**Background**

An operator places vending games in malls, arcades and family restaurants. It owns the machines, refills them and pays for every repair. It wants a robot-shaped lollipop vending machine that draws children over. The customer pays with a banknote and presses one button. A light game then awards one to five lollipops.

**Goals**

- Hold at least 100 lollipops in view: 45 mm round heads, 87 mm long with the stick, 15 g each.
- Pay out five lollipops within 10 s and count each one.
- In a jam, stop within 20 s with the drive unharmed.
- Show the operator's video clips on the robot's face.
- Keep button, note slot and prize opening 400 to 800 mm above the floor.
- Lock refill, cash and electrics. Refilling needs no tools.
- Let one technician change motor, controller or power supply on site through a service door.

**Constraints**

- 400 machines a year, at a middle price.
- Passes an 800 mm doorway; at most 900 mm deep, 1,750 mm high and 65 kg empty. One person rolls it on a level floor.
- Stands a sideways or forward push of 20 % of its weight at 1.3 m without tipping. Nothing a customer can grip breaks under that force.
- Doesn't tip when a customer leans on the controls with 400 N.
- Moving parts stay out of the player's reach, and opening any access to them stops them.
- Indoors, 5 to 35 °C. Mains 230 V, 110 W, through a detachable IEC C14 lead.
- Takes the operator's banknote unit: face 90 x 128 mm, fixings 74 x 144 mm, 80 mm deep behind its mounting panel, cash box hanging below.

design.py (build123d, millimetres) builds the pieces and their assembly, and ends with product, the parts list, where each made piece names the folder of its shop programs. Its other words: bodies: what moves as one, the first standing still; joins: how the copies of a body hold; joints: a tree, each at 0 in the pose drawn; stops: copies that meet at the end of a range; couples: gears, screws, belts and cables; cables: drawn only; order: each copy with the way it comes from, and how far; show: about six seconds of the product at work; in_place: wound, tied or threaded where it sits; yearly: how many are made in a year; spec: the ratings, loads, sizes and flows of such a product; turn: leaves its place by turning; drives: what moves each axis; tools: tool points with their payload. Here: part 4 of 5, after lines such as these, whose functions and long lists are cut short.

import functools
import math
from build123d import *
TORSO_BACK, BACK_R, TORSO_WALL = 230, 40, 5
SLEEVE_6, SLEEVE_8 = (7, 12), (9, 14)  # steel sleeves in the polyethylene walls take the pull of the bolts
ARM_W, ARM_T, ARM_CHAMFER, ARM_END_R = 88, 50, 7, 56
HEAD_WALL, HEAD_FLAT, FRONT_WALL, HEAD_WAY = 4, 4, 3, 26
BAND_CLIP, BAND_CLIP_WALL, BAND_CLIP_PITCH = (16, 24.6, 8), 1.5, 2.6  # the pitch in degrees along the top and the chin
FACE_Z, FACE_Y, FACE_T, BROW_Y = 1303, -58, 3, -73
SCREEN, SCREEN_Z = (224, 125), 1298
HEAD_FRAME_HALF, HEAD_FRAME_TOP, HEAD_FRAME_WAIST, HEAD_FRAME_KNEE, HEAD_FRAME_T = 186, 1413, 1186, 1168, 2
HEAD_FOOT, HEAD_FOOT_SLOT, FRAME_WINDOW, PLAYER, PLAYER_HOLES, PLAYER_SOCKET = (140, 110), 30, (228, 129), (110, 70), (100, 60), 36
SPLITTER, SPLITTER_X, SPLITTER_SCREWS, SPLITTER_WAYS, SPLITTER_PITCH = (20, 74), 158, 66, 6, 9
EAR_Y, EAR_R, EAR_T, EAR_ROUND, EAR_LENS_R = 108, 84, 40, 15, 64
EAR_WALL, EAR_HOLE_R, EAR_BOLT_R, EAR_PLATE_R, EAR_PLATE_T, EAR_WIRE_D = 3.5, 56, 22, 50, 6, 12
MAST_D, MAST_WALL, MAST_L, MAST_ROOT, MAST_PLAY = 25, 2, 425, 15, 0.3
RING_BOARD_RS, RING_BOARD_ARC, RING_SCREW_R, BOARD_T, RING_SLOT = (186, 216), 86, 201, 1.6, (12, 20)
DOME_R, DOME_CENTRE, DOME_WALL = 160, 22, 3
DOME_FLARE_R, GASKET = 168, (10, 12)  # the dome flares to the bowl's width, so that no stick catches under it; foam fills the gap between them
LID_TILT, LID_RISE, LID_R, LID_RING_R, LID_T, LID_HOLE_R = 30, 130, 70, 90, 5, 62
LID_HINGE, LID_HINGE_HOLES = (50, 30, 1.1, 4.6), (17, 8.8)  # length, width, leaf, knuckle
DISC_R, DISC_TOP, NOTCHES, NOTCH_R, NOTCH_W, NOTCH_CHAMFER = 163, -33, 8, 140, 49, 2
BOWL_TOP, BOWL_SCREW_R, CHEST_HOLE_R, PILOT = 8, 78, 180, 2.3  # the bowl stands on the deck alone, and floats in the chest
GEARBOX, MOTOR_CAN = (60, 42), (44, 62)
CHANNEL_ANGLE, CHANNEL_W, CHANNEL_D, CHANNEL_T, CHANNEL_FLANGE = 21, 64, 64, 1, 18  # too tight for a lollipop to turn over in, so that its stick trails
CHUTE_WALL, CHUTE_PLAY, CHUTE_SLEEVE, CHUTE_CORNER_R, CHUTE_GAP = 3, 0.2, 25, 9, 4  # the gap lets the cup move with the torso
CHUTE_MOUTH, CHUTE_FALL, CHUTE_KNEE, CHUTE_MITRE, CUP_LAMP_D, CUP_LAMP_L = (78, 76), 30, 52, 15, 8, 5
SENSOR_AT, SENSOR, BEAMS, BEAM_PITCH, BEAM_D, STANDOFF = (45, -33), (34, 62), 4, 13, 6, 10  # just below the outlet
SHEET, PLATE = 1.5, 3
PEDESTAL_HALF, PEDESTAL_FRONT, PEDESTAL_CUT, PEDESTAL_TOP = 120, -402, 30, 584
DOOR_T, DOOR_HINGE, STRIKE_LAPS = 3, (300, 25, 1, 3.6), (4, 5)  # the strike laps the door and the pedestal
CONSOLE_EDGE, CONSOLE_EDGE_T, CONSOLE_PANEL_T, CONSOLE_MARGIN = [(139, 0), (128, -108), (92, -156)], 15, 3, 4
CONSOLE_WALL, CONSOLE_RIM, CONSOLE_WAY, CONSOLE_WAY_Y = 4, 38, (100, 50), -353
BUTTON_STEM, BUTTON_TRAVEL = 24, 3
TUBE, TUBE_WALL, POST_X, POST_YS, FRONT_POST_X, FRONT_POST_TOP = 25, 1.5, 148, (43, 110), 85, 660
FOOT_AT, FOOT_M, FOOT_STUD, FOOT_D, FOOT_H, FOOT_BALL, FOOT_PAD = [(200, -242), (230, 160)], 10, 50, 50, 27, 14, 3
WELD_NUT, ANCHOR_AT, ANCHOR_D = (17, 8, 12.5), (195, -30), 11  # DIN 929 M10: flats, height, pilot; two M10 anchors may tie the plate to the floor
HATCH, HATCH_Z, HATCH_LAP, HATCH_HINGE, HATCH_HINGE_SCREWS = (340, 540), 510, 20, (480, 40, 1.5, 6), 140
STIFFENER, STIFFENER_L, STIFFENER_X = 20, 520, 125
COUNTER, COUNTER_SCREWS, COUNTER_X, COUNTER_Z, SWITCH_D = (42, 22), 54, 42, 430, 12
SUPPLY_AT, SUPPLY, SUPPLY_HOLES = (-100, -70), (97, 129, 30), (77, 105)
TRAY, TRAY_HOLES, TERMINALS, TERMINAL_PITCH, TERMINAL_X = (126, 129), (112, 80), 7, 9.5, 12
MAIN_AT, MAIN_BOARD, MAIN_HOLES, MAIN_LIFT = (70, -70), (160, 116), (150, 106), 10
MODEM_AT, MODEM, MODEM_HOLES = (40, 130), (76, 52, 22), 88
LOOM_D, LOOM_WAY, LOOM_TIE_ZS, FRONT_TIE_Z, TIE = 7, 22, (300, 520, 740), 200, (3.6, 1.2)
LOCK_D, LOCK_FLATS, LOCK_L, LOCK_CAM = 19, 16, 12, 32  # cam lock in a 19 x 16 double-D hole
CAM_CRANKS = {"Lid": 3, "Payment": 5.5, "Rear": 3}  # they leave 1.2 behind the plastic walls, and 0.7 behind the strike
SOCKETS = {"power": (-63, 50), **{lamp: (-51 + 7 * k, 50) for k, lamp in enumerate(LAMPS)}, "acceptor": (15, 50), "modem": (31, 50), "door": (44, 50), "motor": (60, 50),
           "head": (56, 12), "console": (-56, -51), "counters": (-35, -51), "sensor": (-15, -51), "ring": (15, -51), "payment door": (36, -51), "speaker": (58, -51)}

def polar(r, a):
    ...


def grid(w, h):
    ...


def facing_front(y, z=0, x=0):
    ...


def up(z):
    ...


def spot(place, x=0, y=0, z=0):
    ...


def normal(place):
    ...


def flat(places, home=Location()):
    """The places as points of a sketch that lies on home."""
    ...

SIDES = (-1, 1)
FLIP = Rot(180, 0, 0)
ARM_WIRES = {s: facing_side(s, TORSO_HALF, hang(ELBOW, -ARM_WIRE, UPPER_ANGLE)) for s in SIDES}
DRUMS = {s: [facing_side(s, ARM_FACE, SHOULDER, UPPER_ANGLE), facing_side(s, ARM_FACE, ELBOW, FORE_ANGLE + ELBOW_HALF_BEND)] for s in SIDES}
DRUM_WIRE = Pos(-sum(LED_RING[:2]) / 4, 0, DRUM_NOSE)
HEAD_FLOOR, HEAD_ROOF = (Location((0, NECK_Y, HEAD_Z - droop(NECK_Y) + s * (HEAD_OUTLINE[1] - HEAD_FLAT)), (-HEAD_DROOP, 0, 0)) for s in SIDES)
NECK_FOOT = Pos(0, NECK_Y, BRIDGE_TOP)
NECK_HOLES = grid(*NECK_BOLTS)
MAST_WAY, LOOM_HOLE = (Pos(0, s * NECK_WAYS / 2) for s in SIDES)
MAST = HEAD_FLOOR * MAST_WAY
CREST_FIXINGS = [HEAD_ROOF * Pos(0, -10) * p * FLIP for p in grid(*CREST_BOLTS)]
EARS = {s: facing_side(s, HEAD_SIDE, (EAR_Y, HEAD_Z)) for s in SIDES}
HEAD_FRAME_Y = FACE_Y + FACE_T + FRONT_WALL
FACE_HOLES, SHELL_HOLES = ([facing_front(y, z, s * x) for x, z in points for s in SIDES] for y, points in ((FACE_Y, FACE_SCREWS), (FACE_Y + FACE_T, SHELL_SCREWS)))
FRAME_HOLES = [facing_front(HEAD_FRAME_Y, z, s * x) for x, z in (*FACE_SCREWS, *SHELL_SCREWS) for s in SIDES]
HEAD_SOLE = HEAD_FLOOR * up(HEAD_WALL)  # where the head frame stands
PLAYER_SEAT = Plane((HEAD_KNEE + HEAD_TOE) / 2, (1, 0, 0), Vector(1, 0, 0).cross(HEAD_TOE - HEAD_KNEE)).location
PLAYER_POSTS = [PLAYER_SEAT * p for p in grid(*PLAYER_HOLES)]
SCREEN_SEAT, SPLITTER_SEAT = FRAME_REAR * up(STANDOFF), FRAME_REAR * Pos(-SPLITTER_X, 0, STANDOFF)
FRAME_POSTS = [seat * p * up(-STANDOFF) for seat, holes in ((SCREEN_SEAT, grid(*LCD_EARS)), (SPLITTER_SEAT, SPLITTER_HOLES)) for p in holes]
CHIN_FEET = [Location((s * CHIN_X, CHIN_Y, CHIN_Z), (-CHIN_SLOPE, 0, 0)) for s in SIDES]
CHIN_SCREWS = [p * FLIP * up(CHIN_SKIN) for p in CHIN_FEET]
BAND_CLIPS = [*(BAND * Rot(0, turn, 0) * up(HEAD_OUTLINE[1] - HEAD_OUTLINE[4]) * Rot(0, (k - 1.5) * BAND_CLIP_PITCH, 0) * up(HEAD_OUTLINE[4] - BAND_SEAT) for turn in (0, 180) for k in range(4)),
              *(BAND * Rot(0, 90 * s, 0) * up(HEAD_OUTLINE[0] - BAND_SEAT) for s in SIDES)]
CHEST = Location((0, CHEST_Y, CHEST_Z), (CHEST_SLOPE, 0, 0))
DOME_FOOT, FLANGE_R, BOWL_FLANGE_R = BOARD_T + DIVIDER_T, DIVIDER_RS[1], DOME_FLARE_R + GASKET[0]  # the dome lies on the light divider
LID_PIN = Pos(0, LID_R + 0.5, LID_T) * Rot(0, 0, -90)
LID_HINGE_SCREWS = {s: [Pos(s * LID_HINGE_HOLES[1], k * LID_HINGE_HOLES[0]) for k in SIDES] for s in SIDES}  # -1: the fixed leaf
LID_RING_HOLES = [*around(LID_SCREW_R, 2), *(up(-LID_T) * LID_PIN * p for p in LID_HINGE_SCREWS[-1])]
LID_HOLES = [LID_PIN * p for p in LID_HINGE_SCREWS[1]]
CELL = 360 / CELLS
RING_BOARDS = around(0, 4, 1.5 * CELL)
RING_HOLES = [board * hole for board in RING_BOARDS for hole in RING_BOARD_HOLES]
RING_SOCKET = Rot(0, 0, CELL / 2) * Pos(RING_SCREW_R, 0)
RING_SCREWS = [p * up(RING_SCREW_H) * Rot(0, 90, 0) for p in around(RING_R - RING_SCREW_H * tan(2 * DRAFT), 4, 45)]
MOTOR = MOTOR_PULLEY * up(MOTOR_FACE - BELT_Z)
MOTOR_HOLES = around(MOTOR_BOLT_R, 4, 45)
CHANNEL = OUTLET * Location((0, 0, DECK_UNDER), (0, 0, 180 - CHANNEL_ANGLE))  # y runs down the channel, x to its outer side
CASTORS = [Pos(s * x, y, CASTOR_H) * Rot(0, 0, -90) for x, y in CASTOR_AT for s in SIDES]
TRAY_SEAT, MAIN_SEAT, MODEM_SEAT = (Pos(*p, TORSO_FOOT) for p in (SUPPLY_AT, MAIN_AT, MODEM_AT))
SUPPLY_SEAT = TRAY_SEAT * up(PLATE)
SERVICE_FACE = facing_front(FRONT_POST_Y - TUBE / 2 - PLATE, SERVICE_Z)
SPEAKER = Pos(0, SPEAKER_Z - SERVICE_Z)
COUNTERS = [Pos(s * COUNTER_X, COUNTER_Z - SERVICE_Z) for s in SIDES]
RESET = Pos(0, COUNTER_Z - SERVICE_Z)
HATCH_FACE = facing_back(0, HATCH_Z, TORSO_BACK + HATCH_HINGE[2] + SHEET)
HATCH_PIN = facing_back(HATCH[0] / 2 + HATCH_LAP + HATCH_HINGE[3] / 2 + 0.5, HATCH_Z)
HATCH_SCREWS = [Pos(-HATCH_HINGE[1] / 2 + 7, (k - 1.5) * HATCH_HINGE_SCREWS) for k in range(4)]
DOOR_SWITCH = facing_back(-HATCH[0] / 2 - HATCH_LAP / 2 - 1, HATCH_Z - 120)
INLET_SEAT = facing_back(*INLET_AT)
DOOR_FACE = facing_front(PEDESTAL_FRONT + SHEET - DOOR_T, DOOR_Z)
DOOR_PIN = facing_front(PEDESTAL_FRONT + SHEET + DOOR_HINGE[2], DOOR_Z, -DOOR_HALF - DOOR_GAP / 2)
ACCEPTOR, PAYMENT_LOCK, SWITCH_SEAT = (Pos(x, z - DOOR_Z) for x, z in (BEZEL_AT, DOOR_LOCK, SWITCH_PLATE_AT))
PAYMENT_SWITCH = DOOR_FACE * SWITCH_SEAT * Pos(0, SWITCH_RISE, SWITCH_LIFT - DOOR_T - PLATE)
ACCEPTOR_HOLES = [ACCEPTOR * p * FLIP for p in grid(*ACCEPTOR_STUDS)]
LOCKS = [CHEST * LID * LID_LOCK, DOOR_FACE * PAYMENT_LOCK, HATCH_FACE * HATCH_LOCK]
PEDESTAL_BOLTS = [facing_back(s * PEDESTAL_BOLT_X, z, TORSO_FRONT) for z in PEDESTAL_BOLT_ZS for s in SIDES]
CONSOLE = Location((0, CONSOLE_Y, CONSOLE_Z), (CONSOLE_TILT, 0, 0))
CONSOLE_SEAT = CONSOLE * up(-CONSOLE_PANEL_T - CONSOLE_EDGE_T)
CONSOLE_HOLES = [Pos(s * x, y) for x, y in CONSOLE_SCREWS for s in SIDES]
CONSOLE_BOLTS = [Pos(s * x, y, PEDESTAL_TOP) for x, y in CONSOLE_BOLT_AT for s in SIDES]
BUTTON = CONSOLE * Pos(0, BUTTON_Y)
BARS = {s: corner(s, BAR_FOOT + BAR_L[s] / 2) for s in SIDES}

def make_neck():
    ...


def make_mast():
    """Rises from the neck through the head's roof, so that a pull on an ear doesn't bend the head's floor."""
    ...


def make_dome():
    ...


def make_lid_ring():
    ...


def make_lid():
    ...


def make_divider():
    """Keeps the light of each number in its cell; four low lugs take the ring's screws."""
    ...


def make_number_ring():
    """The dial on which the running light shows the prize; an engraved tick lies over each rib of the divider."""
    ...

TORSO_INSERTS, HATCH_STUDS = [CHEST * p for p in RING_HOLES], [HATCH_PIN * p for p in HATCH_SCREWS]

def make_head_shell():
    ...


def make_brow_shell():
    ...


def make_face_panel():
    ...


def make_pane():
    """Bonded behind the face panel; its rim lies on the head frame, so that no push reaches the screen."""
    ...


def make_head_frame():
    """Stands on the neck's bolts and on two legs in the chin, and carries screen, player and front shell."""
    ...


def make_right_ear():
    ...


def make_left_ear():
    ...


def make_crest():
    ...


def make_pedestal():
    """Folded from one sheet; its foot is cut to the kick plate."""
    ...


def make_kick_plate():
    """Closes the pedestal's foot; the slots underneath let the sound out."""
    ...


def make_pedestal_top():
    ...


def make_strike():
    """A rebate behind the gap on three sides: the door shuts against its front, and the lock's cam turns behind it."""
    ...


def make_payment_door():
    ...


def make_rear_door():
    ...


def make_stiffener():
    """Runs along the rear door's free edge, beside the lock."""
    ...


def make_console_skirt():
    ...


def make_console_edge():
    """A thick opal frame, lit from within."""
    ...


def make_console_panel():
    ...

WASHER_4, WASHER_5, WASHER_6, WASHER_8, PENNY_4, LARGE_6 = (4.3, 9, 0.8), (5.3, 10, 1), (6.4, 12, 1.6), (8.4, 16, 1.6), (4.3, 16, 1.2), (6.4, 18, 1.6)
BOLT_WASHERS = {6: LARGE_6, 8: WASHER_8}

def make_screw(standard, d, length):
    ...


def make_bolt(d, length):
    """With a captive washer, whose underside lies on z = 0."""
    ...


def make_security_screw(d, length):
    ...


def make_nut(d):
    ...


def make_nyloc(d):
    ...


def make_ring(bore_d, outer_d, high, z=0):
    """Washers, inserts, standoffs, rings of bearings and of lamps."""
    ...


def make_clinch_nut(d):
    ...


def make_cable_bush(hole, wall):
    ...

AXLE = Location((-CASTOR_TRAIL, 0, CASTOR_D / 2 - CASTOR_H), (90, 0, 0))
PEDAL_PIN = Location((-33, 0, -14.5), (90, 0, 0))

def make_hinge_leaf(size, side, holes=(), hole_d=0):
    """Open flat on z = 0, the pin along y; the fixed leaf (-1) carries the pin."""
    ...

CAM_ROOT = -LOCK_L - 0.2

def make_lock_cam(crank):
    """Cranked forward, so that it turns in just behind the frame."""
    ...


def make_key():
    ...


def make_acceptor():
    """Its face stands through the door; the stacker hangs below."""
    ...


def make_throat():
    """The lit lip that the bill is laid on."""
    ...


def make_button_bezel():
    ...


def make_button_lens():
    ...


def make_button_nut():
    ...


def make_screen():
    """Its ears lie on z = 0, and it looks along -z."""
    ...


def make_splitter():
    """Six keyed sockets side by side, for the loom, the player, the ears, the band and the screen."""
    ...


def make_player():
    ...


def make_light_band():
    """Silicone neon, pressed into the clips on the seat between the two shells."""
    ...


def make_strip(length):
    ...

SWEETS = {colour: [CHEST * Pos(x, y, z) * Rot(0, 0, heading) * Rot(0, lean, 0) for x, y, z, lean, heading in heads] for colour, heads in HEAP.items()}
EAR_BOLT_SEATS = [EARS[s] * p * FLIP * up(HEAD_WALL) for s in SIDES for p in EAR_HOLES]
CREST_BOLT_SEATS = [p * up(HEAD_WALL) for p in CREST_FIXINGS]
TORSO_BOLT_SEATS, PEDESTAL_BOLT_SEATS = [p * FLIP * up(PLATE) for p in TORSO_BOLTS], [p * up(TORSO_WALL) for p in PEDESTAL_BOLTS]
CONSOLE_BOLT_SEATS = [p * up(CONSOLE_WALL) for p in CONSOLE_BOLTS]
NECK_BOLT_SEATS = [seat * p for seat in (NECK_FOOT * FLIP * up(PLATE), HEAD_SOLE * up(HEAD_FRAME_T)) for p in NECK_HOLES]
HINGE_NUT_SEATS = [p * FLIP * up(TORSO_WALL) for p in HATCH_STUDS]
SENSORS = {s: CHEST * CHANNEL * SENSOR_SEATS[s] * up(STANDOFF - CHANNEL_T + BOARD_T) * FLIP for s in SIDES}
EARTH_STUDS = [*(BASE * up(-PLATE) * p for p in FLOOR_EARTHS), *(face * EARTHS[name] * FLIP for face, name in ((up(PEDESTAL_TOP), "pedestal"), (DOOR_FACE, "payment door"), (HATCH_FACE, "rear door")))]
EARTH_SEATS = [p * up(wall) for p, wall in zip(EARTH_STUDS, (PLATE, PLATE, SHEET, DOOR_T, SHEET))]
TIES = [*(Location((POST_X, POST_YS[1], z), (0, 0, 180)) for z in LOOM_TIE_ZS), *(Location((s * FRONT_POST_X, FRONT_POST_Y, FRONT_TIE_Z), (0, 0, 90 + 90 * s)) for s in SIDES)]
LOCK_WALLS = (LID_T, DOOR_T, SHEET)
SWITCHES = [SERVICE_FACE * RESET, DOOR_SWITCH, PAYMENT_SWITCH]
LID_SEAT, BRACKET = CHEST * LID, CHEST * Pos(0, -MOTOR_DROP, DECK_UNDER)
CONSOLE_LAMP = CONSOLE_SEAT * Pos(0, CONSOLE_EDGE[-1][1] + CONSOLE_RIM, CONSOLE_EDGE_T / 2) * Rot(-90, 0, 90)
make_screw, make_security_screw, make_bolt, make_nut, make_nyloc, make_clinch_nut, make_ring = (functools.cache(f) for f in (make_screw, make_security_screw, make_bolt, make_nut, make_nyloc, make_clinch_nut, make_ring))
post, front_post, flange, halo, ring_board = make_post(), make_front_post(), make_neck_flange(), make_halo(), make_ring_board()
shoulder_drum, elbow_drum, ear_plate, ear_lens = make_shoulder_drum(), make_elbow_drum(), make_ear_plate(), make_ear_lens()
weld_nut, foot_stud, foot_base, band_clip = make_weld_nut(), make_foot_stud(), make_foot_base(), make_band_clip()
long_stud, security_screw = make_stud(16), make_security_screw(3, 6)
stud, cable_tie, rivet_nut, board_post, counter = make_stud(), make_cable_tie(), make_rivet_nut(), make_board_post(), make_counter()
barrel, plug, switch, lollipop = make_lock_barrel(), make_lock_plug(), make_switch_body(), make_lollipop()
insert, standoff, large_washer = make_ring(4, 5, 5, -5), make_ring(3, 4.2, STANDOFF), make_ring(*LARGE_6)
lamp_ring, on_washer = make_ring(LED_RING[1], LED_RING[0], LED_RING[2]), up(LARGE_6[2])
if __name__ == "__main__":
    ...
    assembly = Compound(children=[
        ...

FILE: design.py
        CHEST * up(BOWL_TOP) * make_ring(2 * DOME_FLARE_R, 2 * BOWL_FLANGE_R, GASKET[1]),  # Dome gasket-1
        CHEST * make_dome(),  # Dome-1
        LID_SEAT * make_lid_ring(),  # Lid ring-1
        LID_SEAT * make_lid(),  # Lid-1
        *[LID_SEAT * p * make_ring(3, 4, LID_T, -LID_T) for p in LID_HOLES],  # Lid insert
        LID_SEAT * LID_PIN * make_hinge_leaf(LID_HINGE, -1, LID_HINGE_SCREWS[-1], 3.3),  # Lid hinge fixed leaf-1
        LID_SEAT * LID_PIN * make_hinge_leaf(LID_HINGE, 1, LID_HINGE_SCREWS[1], 3.3),  # Lid hinge moving leaf-1
        *[LID_SEAT * p * up(LID_HINGE[2]) * security_screw for p in LID_HOLES],  # Lid screw
        *[LID_SEAT * p * up(LID_T + leaf) * make_security_screw(3, 14) for p, leaf in zip(LID_RING_HOLES, (0, 0, LID_HINGE[2], LID_HINGE[2]))],  # Lid ring screw
        *[LID_SEAT * p * FLIP * up(DOME_WALL) * make_nyloc(3) for p in LID_RING_HOLES],  # Lid ring nut
        *[CHEST * p * ring_board for p in RING_BOARDS],  # Ring board
        CHEST * up(BOARD_T) * make_divider(),  # Light divider-1
        *[CHEST * p * up(DOME_FOOT + DOME_WALL) * make_ring(*WASHER_4) for p in RING_HOLES],  # Divider washer
        *[CHEST * p * up(DOME_FOOT + DOME_WALL + WASHER_4[2]) * make_security_screw(4, 25) for p in RING_HOLES],  # Divider screw
        CHEST * make_number_ring(),  # Number ring-1
        *[CHEST * p * make_screw("WOOD", 3, 12) for p in RING_SCREWS],  # Ring screw
        *[p * lollipop for p in SWEETS["Pink"]],  # Pink lollipop
        *[p * lollipop for p in SWEETS["Green"]],  # Green lollipop
        *[p * lollipop for p in SWEETS["Mint"]],  # Mint lollipop
        *[p * lollipop for p in SWEETS["White"]],  # White lollipop
        *[p * lollipop for p in SWEETS["Lilac"]],  # Lilac lollipop
        # pedestal, payment door and console
        Pos() * make_pedestal(),  # Pedestal-1
        Pos() * make_kick_plate(),  # Kick plate-1
        up(PEDESTAL_TOP) * make_pedestal_top(),  # Pedestal top-1
        DOOR_FACE * up(-DOOR_T) * make_strike(),  # Strike-1
        *[p * FLIP * up(SHEET) * make_clinch_nut(6) for p in (*PEDESTAL_BOLTS, *CONSOLE_BOLTS)],  # Pedestal nut
        *[p * make_ring(*SLEEVE_6, TORSO_WALL) for p in PEDESTAL_BOLTS],  # Pedestal sleeve
        *[p * make_bolt(6, 16) for p in PEDESTAL_BOLT_SEATS],  # Pedestal bolt
        DOOR_FACE * make_payment_door(),  # Payment door-1
        DOOR_PIN * make_hinge_leaf(DOOR_HINGE, -1),  # Payment hinge fixed leaf-1
        DOOR_PIN * make_hinge_leaf(DOOR_HINGE, 1),  # Payment hinge moving leaf-1
        *[DOOR_FACE * p * stud for p in ACCEPTOR_HOLES],  # Acceptor stud
        DOOR_FACE * ACCEPTOR * make_acceptor(),  # Bill acceptor-1
        DOOR_FACE * ACCEPTOR * make_throat(),  # Bill throat-1
        *[DOOR_FACE * p * up(DOOR_T + 2) * make_nyloc(4) for p in ACCEPTOR_HOLES],  # Acceptor nut
        Pos() * make_console_skirt(),  # Console skirt-1
        *[CONSOLE_SEAT * p * make_ring(4, 5, 4, -4) for p in CONSOLE_HOLES],  # Console insert
        *[p * make_ring(*SLEEVE_6, CONSOLE_WALL) for p in CONSOLE_BOLTS],  # Console sleeve
        *[p * make_bolt(6, 12) for p in CONSOLE_BOLT_SEATS],  # Console bolt
        CONSOLE_SEAT * make_console_edge(),  # Console edge-1
        CONSOLE_LAMP * make_strip(125),  # Console lamp strip-1
        CONSOLE * make_console_panel(),  # Console panel-1
        *[CONSOLE * p * make_security_screw(4, 25) for p in CONSOLE_HOLES],  # Console screw
        BUTTON * make_button_bezel(),  # Button bezel-1
        BUTTON * make_button_lens(),  # Button lens-1
        BUTTON * FLIP * up(CONSOLE_PANEL_T) * make_button_nut(),  # Button nut-1
        # neck and head
        NECK_FOOT * make_neck(),  # Neck-1
        *[p * flange for p in (NECK_FOOT, HEAD_FLOOR * FLIP)],  # Neck flange
        MAST * up(-MAST_ROOT) * make_mast(),  # Mast-1
        *[HEAD_FLOOR * p * make_ring(*SLEEVE_8, HEAD_WALL) for p in NECK_HOLES],  # Neck sleeve
        *[p * make_bolt(8, 16) for p in NECK_BOLT_SEATS],  # Neck bolt
        Pos() * make_head_shell(),  # Head shell-1
        Pos() * make_head_frame(),  # Head frame-1
        *[p * FLIP * up(HEAD_FRAME_T) * make_clinch_nut(3) for p in FRAME_HOLES],  # Face nut
        *[p * up(HEAD_FRAME_T) * make_clinch_nut(4) for p in CHIN_FEET],  # Chin nut
        *[p * make_screw("ISO10642", 4, 10) for p in CHIN_SCREWS],  # Chin screw
        *[p * standoff for p in PLAYER_POSTS],  # Player standoff
        PLAYER_SEAT * up(STANDOFF) * make_player(),  # Video player-1
        *[p * up(STANDOFF + BOARD_T) * make_screw("ISO7045", 3, 6) for p in PLAYER_POSTS],  # Player screw
        *[p * standoff for p in FRAME_POSTS],  # Screen standoff
        SCREEN_SEAT * make_screen(),  # Screen-1
        SPLITTER_SEAT * make_splitter(),  # Head splitter-1
        *[p * up(STANDOFF + BOARD_T) * make_screw("ISO7045", 3, 6) for p in FRAME_POSTS],  # Screen screw
        *[p * band_clip for p in BAND_CLIPS],  # Band clip
        *[p * up(BAND_CLIP_WALL) * make_screw("WOOD", 3, 10) for p in BAND_CLIPS],  # Clip screw
        Pos() * make_light_band(),  # Light band-1
        Pos() * make_brow_shell(),  # Brow shell-1
        *[p * make_screw("ISO10642", 3, 8) for p in SHELL_HOLES],  # Brow screw
        facing_front(HEAD_FRAME_Y, SCREEN_Z) * make_pane(),  # Screen pane-1
        facing_front(FACE_Y, FACE_Z) * make_face_panel(),  # Face panel-1
        *[p * make_security_screw(3, 10) for p in FACE_HOLES],  # Face screw
        Pos() * make_left_ear(),  # Left ear-1
        Pos() * make_right_ear(),  # Right ear-1
        *[EARS[s] * up(EAR_WALL) * ear_plate for s in SIDES],  # Ear plate
        *[EARS[s] * up(EAR_WALL + EAR_PLATE_T) * make_cable_bush(EAR_WIRE_D, EAR_PLATE_T) for s in SIDES],  # Ear bush
        *[EARS[s] * up(EAR_WALL + EAR_PLATE_T) * lamp_ring for s in SIDES],  # Ear lamp ring
        *[EARS[s] * up(EAR_T) * ear_lens for s in SIDES],  # Ear lens
        *[p * FLIP * make_ring(*SLEEVE_6, HEAD_WALL + EAR_WALL) for p in EAR_BOLT_SEATS],  # Ear sleeve
        *[p * make_bolt(6, 16) for p in EAR_BOLT_SEATS],  # Ear bolt
        Pos() * make_crest(),  # Crest-1
        *[p * rivet_nut for p in CREST_FIXINGS],  # Crest rivet nut
        *[p * make_ring(*SLEEVE_6, HEAD_WALL) for p in CREST_FIXINGS],  # Crest sleeve
        *[p * make_bolt(6, 20) for p in CREST_BOLT_SEATS],  # Crest bolt
        # rear door and the three locks: lid, payment door, rear door
        HATCH_FACE * make_rear_door(),  # Rear door-1
        HATCH_FACE * Pos(STIFFENER_X, STIFFENER_L / 2, -SHEET - STIFFENER / 2) * Rot(90, 0, 0) * make_stiffener(),  # Door stiffener-1

        HATCH_PIN * make_hinge_leaf(HATCH_HINGE, -1, HATCH_SCREWS, 4),  # Rear hinge fixed leaf-1
        HATCH_PIN * make_hinge_leaf(HATCH_HINGE, 1),  # Rear hinge moving leaf-1
        *[p * up(HATCH_HINGE[2]) * FLIP * long_stud for p in HATCH_STUDS],  # Rear hinge stud
        *[p * make_ring(*PENNY_4) for p in HINGE_NUT_SEATS],  # Rear hinge washer
        *[p * up(PENNY_4[2]) * make_nyloc(4) for p in HINGE_NUT_SEATS],  # Rear hinge nut
        *[p * barrel for p in LOCKS],  # Lock barrel
        *[p * plug for p in LOCKS],  # Lock plug
        *[p * FLIP * up(wall) * make_nut(LOCK_D) for p, wall in zip(LOCKS, LOCK_WALLS)],  # Lock nut
        LOCKS[0] * make_lock_cam(CAM_CRANKS["Lid"]),  # Lid cam-1
        LOCKS[1] * make_lock_cam(CAM_CRANKS["Payment"]),  # Payment cam-1
        LOCKS[2] * make_lock_cam(CAM_CRANKS["Rear"]),  # Rear cam-1
        *[p * up(CAM_ROOT - 2) * FLIP * make_screw("ISO7045", 4, 5) for p in LOCKS],  # Cam screw
        LOCKS[0] * make_key(),  # Key-1
    ])


# ================================================================ the product
def xyz(v):
    return [round(c, 4) + 0 for c in v]


def n(name, *numbers):
    """Copies by their numbers."""
    return [f"{name}-{k}" for k in numbers or (1,)]


def every(name, count):
    return n(name, *range(1, count + 1))


def made(folder, material, finish, **more):
    return {"folder": folder, "material": material, "finish": finish, **more}


def unit(name, material, finish, grams, **more):
    return {"bought": name, "material": material, "finish": finish, "grams": grams, **more}


def thread(male, d, pitch, start, end, at=(0, 0)):
    return {"male": male, "d": d, "pitch": pitch, "from": [*xyz(at), start], "to": [*xyz(at), end]}


def joined(how, copies, *hosts):
    """Each copy to its host; one host may serve them all."""
    return [[copy, hosts[k * len(hosts) // len(copies)], how] for k, copy in enumerate(copies)]


def put(copies, way, travel=40):
    """They come from the way that is given, or along a place's z."""
    return {"put": [copies] if isinstance(copies, str) else copies, "from": xyz(normal(way) if isinstance(way, Location) else way), "travel": travel}


def one_by_one(name, places, travel=40, first=1):
    return [put(f"{name}-{k}", place, travel) for k, place in enumerate(places, first)]


def group(name, *steps):
    return {"group": name, "steps": list(steps)}


def start(copy):
    return {"put": [copy]}


def pivot(name, on, moves, place, axis=(0, 0, 1), **more):
    return {"name": name, "type": "hinge", "on": on, "moves": moves, "at": xyz(place.position), "axis": xyz(spot(place, *axis) - place.position), **more}


def cable(d, colour, *stops, last="frame"):
    """Through points, and through places along their z; the last stop may ride on another body."""
    points = [stop.position if isinstance(stop, Location) else Vector(stop) for stop in stops]
    chords = [(b - a).normalized() for a, b in zip(points, points[1:])]
    ways = [normal(stop) if isinstance(stop, Location) else (a + b).normalized() for stop, a, b in zip(stops, [chords[0], *chords], [*chords, chords[-1]])]
    bodies = ["frame"] * (len(stops) - 1) + [last]
    return {"d": d, "finish": f"{colour} plastic", "through": [[body, xyz(p), xyz(way)] for body, p, way in zip(bodies, points, ways)]}


def socket(name):
    return MAIN_SEAT * Pos(*SOCKETS[name], MAIN_LIFT + BOARD_T + 3)


def player_socket(x, y):
    return PLAYER_SEAT * Pos(x, y, STANDOFF + BOARD_T + 6)


def terminal(k):
    """The lead leaves under the cover's lip."""
    return SUPPLY_SEAT * Pos(TERMINAL_X + TERMINAL_PITCH * (k - 3), SUPPLY[1] / 2 - 8, 18.4) * Rot(-90, 0, 0)


def earth(k, heading):
    """The wire leaves from under the nut."""
    return EARTH_SEATS[k - 1] * Rot(0, 0, heading) * Pos(4.2, 0, 1.6) * Rot(0, 55, 0)


def tied(k):
    return TIES[k] * Pos(TUBE / 2 + LOOM_D / 2, 0)


def inlet_tab(x, y):
    return INLET_SEAT * Pos(x, y, -31) * FLIP


def ring_socket(k):
    return CHEST * RING_BOARDS[k] * RING_SOCKET * up(-4) * FLIP


def reach(copies, *moves):
    """They are brought in through an opening: the moves lead from their places to the outside."""
    return {"put": [copies] if isinstance(copies, str) else copies, "path": [xyz(move) for move in moves]}


def splitter_socket(k):
    return SPLITTER_SEAT * Pos(0, (k - (SPLITTER_WAYS - 1) / 2) * SPLITTER_PITCH, BOARD_T + 6)


def lamp_socket(side, name):
    return socket(f"{'right' if side > 0 else 'left'} {name}")


def earthing(k):
    return [f"Earth {part}-{k}" for part in ("stud", "washer", "nut")]


def earth_steps(k):
    return [put(copy, EARTH_STUDS[k - 1] * way, 15) for copy, way in zip(earthing(k), (FLIP, Pos(), Pos()))]


def lock_steps(k, place):
    inside = place * FLIP
    return [put(n("Lock barrel", k) + n("Lock plug", k), place), put(n("Lock nut", k), inside), put(f"{list(CAM_CRANKS)[k - 1]} cam-1", inside), put(n("Cam screw", k), inside)]


def arm_steps(side):
    k, name, out = side > 0, "Right arm" if side > 0 else "Left arm", (side, 0, 0)
    drums, bolts = (2 * k + 1, 2 * k + 2), range(3 * k + 1, 3 * k + 4)
    return [group(name, start(f"{name}-1"), put(n("Arm rivet nut", *range(5 * k + 1, 5 * k + 4)), (-side, 0, 0)), put(n("Arm rivet nut", 5 * k + 4, 5 * k + 5), out)),
            put(n("Arm sleeve", *bolts), out, 15), put(f"@{name}", out), reach(n("Arm bolt", *bolts), (-80 * side, 0, 0), (0, 0, -700)),
            put(n("Shoulder drum", k + 1) + n("Elbow drum", k + 1), out, 130), put(n("Drum washer", *drums), out, 60), put(n("Drum screw", *drums), out, 60), put(n("Drum lamp ring", *drums), out), put(n("Halo", *drums), out)]


def bar_steps(side):
    k, name, inside = side > 0, "Long" if side > 0 else "Short", BARS[side] * FLIP
    pair, way = (2 * k + 1, 2 * k + 2), (normal(inside) * 60, (0, 0, -560))
    return [group(f"{name} bar", start(f"{name} light bar-1"), put(n("Bar insert", *pair), inside, 15), put(f"{name} lamp strip-1", inside, 15)),
            put(f"@{name} bar", BARS[side]), reach(n("Bar washer", *pair), *way), reach(n("Bar screw", *pair), *way)]


def ear_steps(side):
    k, name, out = side > 0, "Right ear" if side > 0 else "Left ear", (side, 0, 0)
    bolts = range(3 * k + 1, 3 * k + 4)
    return [put(n("Ear sleeve", *bolts), out, 15), put(f"{name}-1", out, 100), put(n("Ear plate", k + 1), out, 60), reach(n("Ear bolt", *bolts), (-90 * side, 0, 0), (0, -250, 0)),
            put(n("Ear bush", k + 1) + n("Ear lamp ring", k + 1), out, 60), put(n("Ear lens", k + 1), out, 20)]


def elbow_cable(s):
    drum, wire = DRUMS[s][1], DRUMS[s][1] * DRUM_WIRE
    return cable(TWO_CORE, "white", lamp_socket(s, "elbow"), (40 * s + 30, -5, 260), (215 * s, 0, 560), ARM_WIRES[s] * up(-14), ARM_WIRES[s] * up(ARM_T),
                 *(spot(drum, *polar(50, -s * a), 9) for a in (100, 130, 160)), wire * up(-4), wire)


def shoulder_cable(s):
    drum, wire = DRUMS[s][0], DRUMS[s][0] * DRUM_WIRE
    return cable(TWO_CORE, "white", lamp_socket(s, "shoulder"), (40 * s + 30, 40, 260), (110 * s, 76, 380), (180 * s, 76, 500), (190 * s, 80, 900), drum * Pos(-65, 0, -85), drum * Pos(-65, 0, -14), wire * up(-4), wire)


def ear_cable(s):
    return cable(TWO_CORE, "white", splitter_socket(2 if s > 0 else 3), (50 + 150 * s, 40, 1300), EARS[s] * up(-12), EARS[s] * up(12), EARS[s] * Pos(0, 30, 20), EARS[s] * Pos(0, 43, EAR_WALL + EAR_PLATE_T + 2))


UP, DOWN, FRONT, BACK = (0, 0, 1), (0, 0, -1), (0, -1, 0), (0, 1, 0)
BEHIND = CHEST * FLIP
TWO_CORE = 4  # sheathed cable 2 x 0.5 for the lamps
SILVER, MAGENTA, DARK, CYAN = "#c3c7cd plastic", "#b4147f plastic", "#1b1d3a paint", "#2ff3ee plastic"
CASTOR, BRAKED = "swivel castor 50 mm on a 60 x 60 plate, rubber tread, 40 kg", "braked swivel castor 50 mm on a 60 x 60 plate, rubber tread, 40 kg"
GEARMOTOR, BUTTON_UNIT = "DC gear motor 12 V 20 rpm 3 N m, 1.2 A, spur gearbox 60 mm", "lit arcade push button 86 mm, 12 V LED, microswitch, stem M24"
INLET, LOCK = "IEC C14 inlet with two-pole switch and slow fuse 3.15 A, 230 V, screw flange", "cam lock 19 x 12, 90 degrees, key code by door: refill, cash or electrics"
SWITCH_UNITS = {"Reset": "panel push button 12 mm, normally open", "Door": "door interlock switch 12 mm, plunger with 4 mm of overtravel, 5 A 24 V DC"}
SUPPLY_UNIT = "enclosed power supply 230 V to 12 V, 100 W, 8.5 A, screw terminals"
ACCEPTOR_UNIT = "bill acceptor 12 V 6 W, pulse output, with lit throat and stacker"
HINGES = {"Lid hinge": ("butt hinge 50 x 30 x 1.1, steel, 2 screws a leaf", "zinc steel", 9), "Payment hinge": ("piano hinge 25 x 1, 300 long, bright steel, undrilled", "#2c4fb0 paint", 42),
          "Rear hinge": ("piano hinge 40 x 1.5, 480 long, bright steel", "#c3c7cd paint", 165)}  # the welded ones are coated with their doors
FOOT = "levelling foot M10 x 50, base 50, rubber pad, 350 kg"
STANDARD = {"ISO4017 M6x10": ("Castor bolt", "Deck top bolt"), "ISO4017 M6x40": ("Deck foot bolt",),
            "ISO7045 M3x5": ("Supply screw",), "ISO7045 M3x6": ("Main board screw", "Modem screw", "Speaker screw", "Counter screw", "Sensor screw", "Player screw", "Screen screw", "Switch plate screw"),
            "ISO7045 M3x8": ("Tray screw",), "ISO7045 M4x5": ("Cam screw",), "ISO7045 M4x6": ("Cup screw",), "ISO7045 M4x12": ("Bar screw",),
            "ISO7380 M5x10": ("Motor screw",), "ISO7380 M5x12": ("Housing screw",), "ISO7380 M5x16": ("Disc screw",), "ISO7380 M6x20": ("Drum screw",),
            "ISO10642 M3x8": ("Brow screw", "Bowl screw"), "ISO10642 M3x10": ("Brush screw",), "ISO10642 M3x14": ("Inlet screw",), "ISO10642 M4x10": ("Chin screw",),
            "WOOD 3x10": ("Clip screw",), "WOOD 3x12": ("Ring screw", "Rim screw"),
            "ISO4026 M4x8": ("Hub set screw",), "ISO4026 M5x8": ("Disc pulley set screw",), "ISO4026 M5x10": ("Motor pulley set screw",),
            "ISO10511 M3": ("Inlet nut", "Lid ring nut"), "ISO10511 M4": ("Earth nut", "Stud nut", "Acceptor nut", "Rear hinge nut"), "ISO7040 M6": ("Deck nut",),
            "ISO7089 M4": ("Earth washer", "Stud washer", "Divider washer"), "ISO7089 M5": ("Disc washer",), "ISO7089 M6": ("Deck washer",),
            "STUD M4x12": ("Earth stud", "Deck stud", "Acceptor stud", "Chute stud"), "STUD M4x16": ("Rear hinge stud",), "STANDOFF M3x10": ("Sensor standoff", "Player standoff", "Screen standoff"),
            "CLINCH M3": ("Face nut", "Bowl nut"), "CLINCH M4": ("Chin nut",), "CLINCH M6": ("Castor nut", "Bridge nut", "Pedestal nut"),
            "INSERT M3x3": ("Bowl insert",), "INSERT M3x5": ("Lid insert",), "INSERT M4x5": ("Torso insert", "Cup insert", "Bar insert"), "INSERT M4x4": ("Console insert",),
            "BEARING 6001": ("Bearing outer ring", "Bearing inner ring")}
# Bolts with captive washers: thread, pitch, length, grams. Sleeves: size, length, grams, how many, and the shell that they are pressed into.
BOLTS = {"Torso": (6, 1, 20, 9.5), "Arm": (6, 1, 20, 9.5), "Crest": (6, 1, 20, 9.5), "Pedestal": (6, 1, 16, 8.6), "Ear": (6, 1, 16, 8.6), "Console": (6, 1, 12, 7.8), "Neck": (8, 1.25, 16, 13.5)}
SLEEVES = {"Arm": (SLEEVE_6, TORSO_WALL, 2.9, 6, "Torso-1"), "Pedestal": (SLEEVE_6, TORSO_WALL, 2.9, 4, "Torso-1"), "Console": (SLEEVE_6, CONSOLE_WALL, 2.3, 4, "Console skirt-1"),
           "Crest": (SLEEVE_6, HEAD_WALL, 2.3, 4, "Head shell-1"), "Ear": (SLEEVE_6, HEAD_WALL + EAR_WALL, 4.4, 6, "Head shell-1"), "Neck": (SLEEVE_8, HEAD_WALL, 2.8, 4, "Head shell-1")}
CASTOR_NAMES = [(end, j) for end in ("Front", "Rear") for j in (1, 2)]
SWEET_COLOURS = {"Pink": "#f5789b", "Green": "#8fe08a", "Mint": "#7fe6cf", "White": "#f1eedd", "Lilac": "#cdb9ee"}

product = {
    "name": "Mr Pop lollipop vending robot",
    "yearly": 400,
    "pieces": {
        "Base plate": made("base_plate", "mild steel S235", DARK),
        "Supply tray": made("supply_tray", "aluminium 5052-H32", "aluminium"),
        "Plinth skirt": made("plinth_skirt", "steel DC01", DARK),
        "Post": made("post", "mild steel S235", DARK),
        "Front post": made("front_post", "mild steel S235", DARK),
        "Bridge": made("bridge", "mild steel S235", DARK),
        "Service panel": made("service_panel", "steel DC01", DARK),
        "Neck": made("neck", "mild steel S235", "#c3c7cd paint"),
        "Neck flange": made("neck_flange", "mild steel S235", "#c3c7cd paint"),
        "Mast": made("mast", "mild steel S235", "#c3c7cd paint"),
        "Deck": made("deck", "steel DC01", "white paint"),
        "Centring plate": made("centring_plate", "aluminium 5052-H32", "aluminium"),
        "Bearing housing": made("housing", "aluminium 6061-T6", "aluminium"),
        "Bearing spacer": made("spacer", "aluminium 6061-T6", "aluminium"),
        "Shaft": made("shaft", "stainless steel 303", "stainless steel"),
        "Hub": made("hub", "aluminium 6061-T6", "aluminium"),
        "Disc pulley": made("disc_pulley", "aluminium 6061-T6", "aluminium"),
        "Motor pulley": made("motor_pulley", "aluminium 6061-T6", "aluminium"),
        "Motor bracket": made("motor_bracket", "steel DC01", "zinc steel"),
        "Prize channel": made("channel", "stainless steel 304", "stainless steel"),
        "Cup chute": made("chute", "HDPE", "white plastic"),
        "Bowl": made("bowl", "HIPS", "#e9edf2 plastic"),
        "Disc": made("disc", "HDPE", "#2b1a78 plastic"),
        "Dome": made("dome", "PETG", "clear"),
        "Lid ring": made("lid_ring", "acrylic", "clear"),
        "Lid": made("lid", "acrylic", "clear"),
        "Light divider": made("divider", "PVC", "white plastic"),
        "Number ring": made("number_ring", "PETG", "#1f9fc4 plastic"),
        "Torso": made("torso", "HDPE", SILVER),
        "Left arm": made("left_arm", "HDPE", SILVER),
        "Right arm": made("right_arm", "HDPE", SILVER),
        "Shoulder drum": made("shoulder_drum", "ABS", MAGENTA),
        "Elbow drum": made("elbow_drum", "ABS", MAGENTA),
        "Halo": made("halo", "acrylic", CYAN),
        "Cup surround": made("cup_surround", "ABS", MAGENTA),
        "Cup bowl": made("cup_bowl", "ABS", MAGENTA),
        "Short light bar": made("short_bar", "acrylic", CYAN),
        "Long light bar": made("long_bar", "acrylic", CYAN),
        "Head shell": made("head_shell", "HDPE", SILVER),
        "Brow shell": made("brow_shell", "ABS", "#c3c7cd paint"),
        "Head frame": made("head_frame", "steel DC01", "zinc steel"),
        "Face panel": made("face_panel", "acrylic", "#2a2440 plastic"),
        "Screen pane": made("pane", "acrylic", "clear"),
        "Left ear": made("left_ear", "HDPE", SILVER),
        "Right ear": made("right_ear", "HDPE", SILVER),
        "Ear plate": made("ear_plate", "mild steel S235", "zinc steel"),
        "Ear lens": made("ear_lens", "PC", CYAN),
        "Crest": made("crest", "HDPE", MAGENTA),
        "Pedestal": made("pedestal", "steel DC01", "#2c4fb0 paint"),
        "Kick plate": made("kick_plate", "steel DC01", DARK),
        "Pedestal top": made("pedestal_top", "steel DC01", "#2c4fb0 paint"),
        "Strike": made("strike", "mild steel S235", "#2c4fb0 paint"),
        "Switch plate": made("switch_plate", "mild steel S235", "zinc steel"),
        "Payment door": made("payment_door", "mild steel S235", "#2c4fb0 paint"),
        "Rear door": made("rear_door", "steel DC01", "#c3c7cd paint"),
        "Door stiffener": made("stiffener", "mild steel S235", "#c3c7cd paint"),
        "Console skirt": made("console_skirt", "HDPE", "#1b2a52 plastic"),
        "Console edge": made("console_edge", "acrylic", CYAN),
        "Console panel": made("console_panel", "acrylic", "#d8349a plastic"),
        "Main board": made("main_board", "FR4", "green"),
        "Ring board": made("ring_board", "FR4", "white"),
        "Emitter board": made("emitter_board", "FR4", "green"),
        "Receiver board": made("receiver_board", "FR4", "green"),
        **{name: {"bought": size} for size, names in STANDARD.items() for name in names},
        **{f"{name} bolt": unit(f"hexagon bolt M{d} x {length} with captive {BOLT_WASHERS[d][1]} mm washer, ISO 10644", "zinc steel", "zinc steel", grams, threads=[thread(True, d, pitch, 0, BOLT_WASHERS[d][2] - length)])
           for name, (d, pitch, length, grams) in BOLTS.items()},
        **{f"{name} sleeve": unit(f"knurled compression limiter {size[0]} x {size[1]} x {length}, zinc steel", "mild steel", "zinc steel", grams) for name, (size, length, grams, *_) in SLEEVES.items()},
        "Drum washer": unit("large or penny washer ISO7093 M6, 18 x 1.6, zinc steel", "mild steel", "zinc steel", 2.8),
        **{f"{name} washer": unit("large or penny washer M4, 16 x 1.2, zinc steel", "mild steel", "zinc steel", 1.8) for name in ("Cup", "Bar", "Rear hinge")},
        **{f"{name} rivet nut": unit("blind rivet nut M6, countersunk head, grip 3-5.5, steel", "zinc steel", "zinc steel", 4, threads=[thread(False, 6, 1, -7, -15)]) for name in ("Torso", "Arm", "Crest")},
        **{f"{name} {leaf} leaf": unit(size, "mild steel", finish, grams) for name, (size, finish, grams) in HINGES.items() for leaf in ("fixed", "moving")},
        **{f"{end} castor {part}": unit(size, *data) for end, size in (("Front", CASTOR), ("Rear", BRAKED))
           for part, data in (("plate", ("zinc steel", "zinc steel", 86)), ("fork", ("zinc steel", "zinc steel", 105)), ("wheel", ("rubber", "grey", 33)))},
        "Rear castor pedal": unit(BRAKED, "zinc steel", "black lacquer", 26),
        "Levelling foot stud": unit(FOOT, "zinc steel", "zinc steel", 46.7, threads=[thread(True, FOOT_M, 1.5, 0, FOOT_STUD)]),
        "Levelling foot base": unit(FOOT, "pa6", "black plastic", 17.8),
        "Foot nut": unit("hexagon weld nut DIN 929 M10, bright steel", "mild steel", DARK, 10, threads=[thread(False, FOOT_M, 1.5, 1, -WELD_NUT[1])]),
        **{f"{name} screw": unit(f"security button screw M{d} x {length}, pin in socket", "stainless steel", "stainless steel", grams, threads=[thread(True, d, pitch, 0, -length)])
           for name, d, pitch, length, grams in (("Lid", 3, 0.5, 6, 0.5), ("Lid ring", 3, 0.5, 14, 1), ("Face", 3, 0.5, 10, 0.8), ("Divider", 4, 0.7, 25, 3.1), ("Console", 4, 0.7, 25, 3.1))},
        "Board post": unit("brass hexagon standoff M3 x 10, with a 6 mm stud", "brass", "brass", 2.2, threads=[thread(True, 3, 0.5, 0, -6), thread(False, 3, 0.5, 10, 4)]),
        "Shaft circlip": unit("shaft circlip DIN 471 12 x 1, groove 11.5 x 1.1", "spring steel", "blackened spring steel", 0.5, flexible=True),
        "Bore circlip": unit("bore circlip DIN 472 28 x 1.2, groove 29.4 x 1.3", "spring steel", "blackened spring steel", 1.8, flexible=True),
        "Post sleeve": unit("spacer sleeve 6.4 x 12 x 21.6, zinc steel", "mild steel", "zinc steel", 14),
        **{f"{name} bush": unit(f"push-in cable bush for a {d} mm hole, nylon", "PA6", "black plastic", grams) for name, d, grams in (("Ear", EAR_WIRE_D, 0.4), ("Neck", LOOM_WAY, 0.7))},
        "Cable tie": unit("cable tie 3.6 x 140, nylon, 180 N", "pa66", "natural white nylon", 0.7, flexible=True),
        "Inlet boot": unit("insulating boot for a switched appliance inlet", "silicone", "black rubber", 14),
        "Dust washer": unit("PTFE washer 16.4 x 34 x 0.8", "PTFE", "white plastic", 1.2),
        "Gearmotor": unit(GEARMOTOR, "zinc steel", "zinc steel", 780, threads=[thread(False, 5, 0.8, 0, -10, p) for p in flat(MOTOR_HOLES)]),
        "Gearmotor shaft": unit(GEARMOTOR, "steel", "steel", 17),
        "Belt": unit("round drive belt 8 mm, endless, 470 long", "TPU", "green", 28),
        "Wiper brush": unit("flexible strip brush 240 long, back 6 x 10, clear food-grade nylon tufts 57 long", "PA6", "clear", 20),
        "Dome gasket": unit("self-adhesive foam tape 10 x 12, soft closed-cell, food grade, 1.09 m", "foam", "#e9edf2 plastic", 6),
        "Band clip": unit("mounting clip for 25 mm neon flex", "PC", "clear", 1.1),
        "Head splitter": unit("splitter board with six JST XH sockets of 6 poles, 12 V 3 A", "FR4", "green", 11),
        "Power supply": unit(SUPPLY_UNIT, "aluminium", "aluminium", 340, threads=[thread(False, 3, 0.5, 0, 2.6, p) for p in flat(grid(*SUPPLY_HOLES))]),
        "Terminal cover": unit(SUPPLY_UNIT, "pc", "clear", 2),
        "Mains inlet": unit(INLET, "pa6", "black plastic", 28),
        "Mains rocker": unit(INLET, "pc", "red plastic", 1.5),
        "Modem": unit("4G telemetry modem 12 V 2 W, serial, with aerial", "aluminium", "black paint", 110),
        "Speaker": unit("loudspeaker 78 mm, 4 ohm, 10 W", "zinc steel", "black paint", 178),
        "Counter": unit("pulse counter 12 V 1.5 W, 6 digits, screw flange", "ABS", "black plastic", 45),
        **{f"{name} switch": unit(size, "PA6", "black plastic", 5, threads=[thread(True, SWITCH_D, 0.75, 0, -12)]) for name, size in SWITCH_UNITS.items()},
        **{f"{name} plunger": unit(size, "PA6", "red plastic", 0.3) for name, size in SWITCH_UNITS.items()},
        "Switch spacer": unit("nylon spacer washer 12.2 x 16 x 1.5", "PA6", "black plastic", 0.1),
        "Switch nut": unit("panel nut M12 x 0.75", "brass", "nickel", 1.4, threads=[thread(False, SWITCH_D, 0.75, 0, 2)]),
        "Bill acceptor": unit(ACCEPTOR_UNIT, "ABS", "#17151c plastic", 1150),
        "Bill throat": unit(ACCEPTOR_UNIT, "PC", "#9fe6f2 plastic", 12),
        "Button bezel": unit(BUTTON_UNIT, "PC", "white plastic", 45, threads=[thread(True, BUTTON_STEM, 2, 0, -30)]),
        "Button lens": unit(BUTTON_UNIT, "PC", "#ffe6f3 plastic", 16),
        "Button nut": unit("back nut M24 x 2 for arcade buttons", "PA6", "black plastic", 4, threads=[thread(False, BUTTON_STEM, 2, 0, 8)]),
        "Screen": unit("LCD screen 10.1 inch 1024 x 600 in a steel tray with four ears, 12 V 3 W", "glass", "#56509e plastic", 380),
        "Video player": unit("video player module 12 V 5 W with SD card, LVDS and line outputs, and serial trigger", "FR4", "green", 60),
        "Light band": unit("LED neon flex 12 V 16 W, 25 mm corner profile, cyan, 1.6 m", "silicone", CYAN, 520),
        **{f"{name} lamp ring": unit("LED ring 96 mm, 12 V 2 W, cyan, self-adhesive", "FR4", "white plastic", 9) for name in ("Drum", "Ear")},
        **{name: unit(f"LED strip 12 V {watts} W, {length} long, self-adhesive", "PET", "white plastic", length / 25)
           for name, watts, length in (("Short lamp strip", 2, 200), ("Long lamp strip", 4, 400), ("Console lamp strip", 1.5, 125))},
        "Cup lamp": unit("panel LED lamp M8 x 0.75, 12 V 0.5 W, with leads", "PC", "white plastic", 1, threads=[thread(True, CUP_LAMP_D, 0.75, -CHUTE_WALL, CUP_LAMP_L)]),
        "Cup lamp nut": unit("panel nut M8 x 0.75", "brass", "nickel", 0.6, threads=[thread(False, CUP_LAMP_D, 0.75, 0, 2)]),
        "Lock barrel": unit(LOCK, "zinc die-cast", "chrome", 15, threads=[thread(True, LOCK_D, 1, 0, -LOCK_L)]),
        "Lock plug": unit(LOCK, "zinc die-cast", "chrome", 12, threads=[thread(False, 4, 0.7, CAM_ROOT - 2, CAM_ROOT + 3.5)]),
        "Lock nut": unit("lock nut M19 x 1", "zinc steel", "zinc steel", 3.2, threads=[thread(False, LOCK_D, 1, 0, 3)]),
        **{f"{name} cam": unit(f"cranked cam {LOCK_CAM} long, offset {crank}, square drive", "zinc steel", "zinc steel", 10) for name, crank in CAM_CRANKS.items()},
        "Key": unit(LOCK, "brass, nickel-plated", "nickel", 7),
        **{f"{name} lollipop": unit("lollipop in a 45 mm capsule", "PP", f"{colour} plastic", 15, prop=True, rattles=True) for name, colour in SWEET_COLOURS.items()},
    },
    "bodies": {
        "frame": ["Base plate-1"],
        "disc": ["Shaft-1", "Shaft circlip-1", *every("Bearing inner ring", 2), "Hub-1", "Hub set screw-1", "Disc-1", *every("Disc washer", 4), *every("Disc screw", 4), *every("Rim screw", 4), "Disc pulley-1", "Disc pulley set screw-1"],
        "motor": ["Gearmotor shaft-1", "Motor pulley-1", "Motor pulley set screw-1"],
        "button": ["Button lens-1"],
        "lid": ["Lid-1", "Lid hinge moving leaf-1", *every("Lid insert", 2), *every("Lid screw", 2), "Lock barrel-1", "Lock nut-1"],
        "lid lock": ["Lock plug-1", "Lid cam-1", "Cam screw-1", "Key-1"],
        "payment door": ["Payment door-1", "Payment hinge moving leaf-1", "Bill acceptor-1", "Bill throat-1", *every("Acceptor stud", 4), *every("Acceptor nut", 4), "Lock barrel-2", "Lock nut-2", *earthing(4)],
        "payment lock": ["Lock plug-2", "Payment cam-1", "Cam screw-2"],
        "rear door": ["Rear door-1", "Door stiffener-1", "Rear hinge moving leaf-1", "Lock barrel-3", "Lock nut-3", *earthing(5)],
        "rear lock": ["Lock plug-3", "Rear cam-1", "Cam screw-3"],
        "reset": ["Reset plunger-1"],
        **{f"castor {k}": [f"{end} castor fork-{j}"] for k, (end, j) in enumerate(CASTOR_NAMES, 1)},
        **{f"pedal {j}": [f"Rear castor pedal-{j}"] for j in (1, 2)},
        **{f"wheel {k}": [f"{end} castor wheel-{j}"] for k, (end, j) in enumerate(CASTOR_NAMES, 1)},
    },
    "joins": [
        # MIG stitches on frame, neck, pedestal and stiffener; spot welds on hinges and strike; projection welds on the feet's nuts
        *joined("weld", ["Plinth skirt-1", *every("Foot nut", 4), *every("Post", 4), *every("Front post", 2)], "Base plate-1"), *joined("weld", every("Post", 4), "Bridge-1"),
        *joined("weld", every("Front post", 2), "Service panel-1"), *joined("weld", every("Neck flange", 2), "Neck-1"), ["Mast-1", "Neck flange-2", "weld"],
        *joined("weld", ["Kick plate-1", "Pedestal top-1", "Strike-1", "Payment hinge fixed leaf-1"], "Pedestal-1"),
        ["Payment hinge moving leaf-1", "Payment door-1", "weld"], *joined("weld", ["Rear hinge moving leaf-1", "Door stiffener-1"], "Rear door-1"),
        # self-clinching nuts, studs and standoffs
        *joined("press", every("Castor nut", 16), "Base plate-1"), *joined("press", every("Bridge nut", 2), "Bridge-1"), *joined("press", every("Face nut", 8) + every("Chin nut", 2), "Head frame-1"),
        *joined("press", every("Earth stud", 5), "Base plate-1", "Base plate-1", "Pedestal top-1", "Payment door-1", "Rear door-1"),
        *joined("press", every("Deck stud", 8) + every("Bowl nut", 3), "Deck-1"), *joined("press", every("Acceptor stud", 4), "Payment door-1"), *joined("press", every("Rear hinge stud", 4), "Rear hinge fixed leaf-1"),
        *joined("press", every("Sensor standoff", 4) + every("Chute stud", 2), "Prize channel-1"), *joined("press", every("Player standoff", 4) + every("Screen standoff", 6), "Head frame-1"),
        *joined("press", every("Pedestal nut", 8), "Pedestal-1", "Pedestal top-1"),
        *joined("press", every("Bearing inner ring", 2), "Shaft-1"),  # the outer rings are pushed in, and lie between lip, spacer and circlip
        ["Bore circlip-1", "Bearing housing-1", "snap"], ["Shaft circlip-1", "Shaft-1", "snap"],
        # the knurled inserts are melted in with an iron, not pressed cold
        *joined("press", every("Torso insert", len(TORSO_INSERTS)), "Torso-1"), *joined("press", every("Cup insert", 2), "Cup surround-1"), *joined("press", every("Bowl insert", 2), "Bowl-1"),
        *joined("press", every("Bar insert", 4), "Short light bar-1", "Long light bar-1"), *joined("press", every("Console insert", 4), "Console skirt-1"), *joined("press", every("Lid insert", 2), "Lid-1"),
        *joined("press", every("Ear bush", 2), *every("Ear plate", 2)), ["Inlet boot-1", "Mains inlet-1", "press"], ["Neck bush-1", "Bridge-1", "press"],
        *(join for name, (*_, count, shell) in SLEEVES.items() for join in joined("press", every(f"{name} sleeve", count), shell)),
        *joined("clamp", every("Band clip", len(BAND_CLIPS)), "Light band-1"),
        *joined("tie", every("Cable tie", 5), "Post-4", "Post-4", "Post-4", "Front post-1", "Front post-2"),
        *joined("crimp", every("Arm rivet nut", 10), "Left arm-1", "Right arm-1"), *joined("crimp", every("Crest rivet nut", 4), "Crest-1"), *joined("crimp", every("Torso rivet nut", 4), "Torso-1"),
        *(join for name in ("Halo", "Drum lamp ring") for join in joined("glue", every(name, 4), "Shoulder drum-1", "Elbow drum-1", "Shoulder drum-2", "Elbow drum-2")),
        *joined("glue", ["Cup bowl-1", "Dome gasket-1", "Screen pane-1"], "Cup surround-1", "Bowl-1", "Face panel-1"), *joined("glue", every("Ear lamp ring", 2), *every("Ear plate", 2)),
        *joined("glue", ["Short lamp strip-1", "Long lamp strip-1", "Console lamp strip-1"], "Short light bar-1", "Long light bar-1", "Console edge-1"),
        *joined("snap", every("Ear lens", 2), "Left ear-1", "Right ear-1"),
    ],
    "joints": [
        pivot("disc", "frame", "disc", CHEST),
        pivot("motor", "frame", "motor", CHEST * MOTOR),
        {"name": "button", "type": "slide", "on": "frame", "moves": "button", "at": xyz(BUTTON.position), "axis": xyz(-normal(BUTTON)), "range": [0, BUTTON_TRAVEL]},
        *(joint for k, (name, pin, size, swing) in enumerate((("lid", LID_SEAT * LID_PIN, LID_HINGE, 144), ("payment door", DOOR_PIN, DOOR_HINGE, 126), ("rear door", HATCH_PIN, HATCH_HINGE, 170)))
          for lock in [f"{name.split()[0]} lock"]
          for joint in (pivot(name, "frame", name, pin * up(size[3] / 2), FRONT, range=[0, swing], after={lock: 90}, holds_by="hand"),
                        pivot(lock, name, lock, LOCKS[k], DOWN, range=[0, 90], holds_by=[f"Lock plug-{k + 1}", f"Lock barrel-{k + 1}"]))),
        *(joint for k, p in enumerate(CASTORS, 1) for joint in (pivot(f"castor {k}", "frame", f"castor {k}", p), pivot(f"wheel {k}", f"castor {k}", f"wheel {k}", p * AXLE))),
        *(pivot(f"pedal {j}", f"castor {j + 2}", f"pedal {j}", p * PEDAL_PIN, range=[0, 15], holds_by=[f"Rear castor pedal-{j}", f"Rear castor fork-{j}"]) for j, p in enumerate(CASTORS[2:], 1)),
        {"name": "reset", "type": "slide", "on": "frame", "moves": "reset", "at": xyz(SWITCHES[0].position), "axis": xyz(BACK), "range": [0, 2.5]},
    ],
    "stops": [{"joint": "button", "at": BUTTON_TRAVEL, "between": ["Button lens-1", "Button bezel-1"]}, {"joint": "lid", "at": 0, "between": ["Lid-1", "Dome-1"]},
              {"joint": "payment door", "at": 0, "between": ["Payment door-1", "Strike-1"]}, {"joint": "rear door", "at": 0, "between": ["Rear hinge moving leaf-1", "Torso-1"]}],
    "couples": [{"follows": "motor", "drive": "disc", "between": ["Motor pulley-1", "Disc pulley-1"], "belt": "Belt-1"}],
    # 20 rpm through 73 to 102, with the bridge at 93 %; the belt's 50 N of pull sets the torque, and lets it slip in a jam.
    # The lid has no switch: the keeper who opens it meets notches that move 0.2 m/s and stall under 30 N.
    "drives": [{"joint": "disc", "by": ["Gearmotor-1", "Gearmotor shaft-1"], "rated": 2.5, "peak": 3, "speed": 80}],
    "tools": [{"on": "Disc-1", "at": xyz(spot(CHEST, 0, -75, DISC_TOP)), "payload_kg": 2}],
    # Rails: 230 V from the fused, switched inlet to the supply, earth to the stud on the floor plate;
    #   12 V 8.5 A from the supply to the main board (socket "power", 10 A fuse, 7.1 A in play); 5 V 3 A from the main board's LM2596.
    # Each 12 V branch has a resettable fuse that suits its plug: head 3 A; lamps, acceptor and motor 1.5 A each; modem, and console with counters, 0.75 A each.
    # Gearmotor, 1.2 A and held to 1.9 A in a stall: DRV8871 bridge, socket "motor"; the switches of rear door and payment door (sockets "door" and "payment door", in series) cut the bridge's 12 V.
    # No brake, encoder, fan or stop button: the light barrier (socket "sensor", 5 V, 0.75 A fuse) counts a prize 10 degrees after its notch has passed the outlet,
    #   35 before the next one; after 3 s without a count the disc backs up a little, and after 15 s it stops.
    # Ring boards, 5 V 1.9 A: socket "ring", chained. Drum, bar and cup lamps, 12 V 1.2 A: one MOSFET, and a socket for each lamp.
    # Video player, screen, band and ear lamps, 12 V 2.4 A: socket "head" and a second MOSFET, through the loom to the splitter in the head.
    # Voice and music lie on the player's card and come down the loom in a screened pair to the PAM8302; speaker: "speaker".
    # Button and console strip: "console". Bill acceptor, 12 V 0.5 A: "acceptor". Counters (a MOSFET and a diode each) and reset button: "counters". Modem: "modem".
    # Pedestal and both steel doors have earth wires of their own; neck, deck and channel are earthed through bolts and studs on masked seats.
    "cables": [
        cable(2.5, "brown", inlet_tab(7, -15.5), inlet_tab(7, -15.5) * up(25), (-114, 80, 112), terminal(0) * FLIP),
        cable(2.5, "blue", inlet_tab(-7, -15.5), inlet_tab(-7, -15.5) * up(25), (-103, 80, 112), terminal(1) * FLIP),
        cable(2.5, "green", inlet_tab(0, -11.5), inlet_tab(0, -11.5) * up(25), (-70, 146, 112), earth(1, 120) * FLIP),
        cable(2.5, "green", earth(1, -120), (-85, 50, 100), terminal(2) * FLIP),
        cable(2.5, "green", earth(2, -60), (-30, 40, 140), (-40, -150, 140), tied(3) * Pos(0, 2), (-50, -262, 255), (-62, -272, 480), (-58, -312, 535), earth(3, 0) * FLIP),
        cable(2.5, "green", earth(3, 120), (-92, -345, 480), (-92, -355, 280), (-76, -372, 226), earth(4, 180) * FLIP, last="payment door"),
        cable(2.5, "green", earth(2, 60), (10, 175, 110), (130, 185, 125), (155, 180, 210), (95, 175, 290), (135, 195, 350), earth(5, 90) * FLIP, last="rear door"),  # its bow lets the door swing right open
        cable(3, "black", terminal(4), (-62, 22, 100), (-5, 8, 125), socket("power") * Pos(2.5, 0) * FLIP),
        cable(3, "red", terminal(5), (-55, 14, 100), (-10, 0, 118), socket("power") * Pos(-2.5, 0) * FLIP),
        cable(4.5, "black", socket("motor"), (110, 0, 300), (30, 20, 540), CHEST * MOTOR * up(-sum(GEARBOX[1:] + MOTOR_CAN[1:]) - 2)),
        cable(4.5, "black", socket("door"), (60, 60, 200), (-150, 165, 370), DOOR_SWITCH * up(-24)),
        cable(4.5, "black", socket("payment door"), (60, -165, 160), (52, -255, 226), (44, -320, 222), PAYMENT_SWITCH * up(-24)),  # it stays below the stacker's swing
        cable(4, "grey", socket("modem"), (80, 40, 130), MODEM_SEAT * Pos(0, -MODEM[1] / 2, 12) * Rot(-90, 0, 0)),
        cable(4, "grey", socket("speaker"), (60, -140, 250), SERVICE_FACE * SPEAKER * up(-34)),
        *(cable(3, "grey", socket("counters"), (30 + 10 * k, -125, 330), SERVICE_FACE * p) for k, p in enumerate((COUNTERS[0] * up(-40), RESET * up(-24), COUNTERS[1] * up(-40)))),
        cable(4, "grey", socket("sensor"), (0, -110, 300), (-110, -20, 600), (-150, 5, 810), SENSORS[1] * up(-4)),

        cable(3, "grey", SENSORS[1] * up(-4) * FLIP, *(spot(CHEST * CHANNEL, s * 52, 10, -CHANNEL_D - 12) for s in (1, -1)), SENSORS[-1] * up(-4)),
        cable(4.5, "grey", socket("ring"), (150, -140, 300), spot(CHEST, 185, -200, -95), spot(CHEST, 172, -178, -48), ring_socket(3) * up(14) * FLIP, ring_socket(3) * FLIP),
        *(cable(4.5, "grey", ring_socket(k), *(spot(CHEST * RING_BOARDS[k] * Rot(0, 0, CELL / 2 + a), RING_SCREW_R - 8, 0, -35) for a in (15, 45, 75)), ring_socket((k + 1) % 4) * FLIP) for k in (3, 0, 1)),
        cable(LOOM_D, "black", socket("head"), (105, 30, 190), *(tied(k) for k in range(3)), *(NECK_FOOT * LOOM_HOLE * up(z) for z in (-25, 10)), HEAD_SOLE * LOOM_HOLE * up(25), (80, 100, 1220), splitter_socket(0) * FLIP),
        cable(4.5, "black", splitter_socket(1), (100, 40, 1240), player_socket(PLAYER_SOCKET, 0) * FLIP),
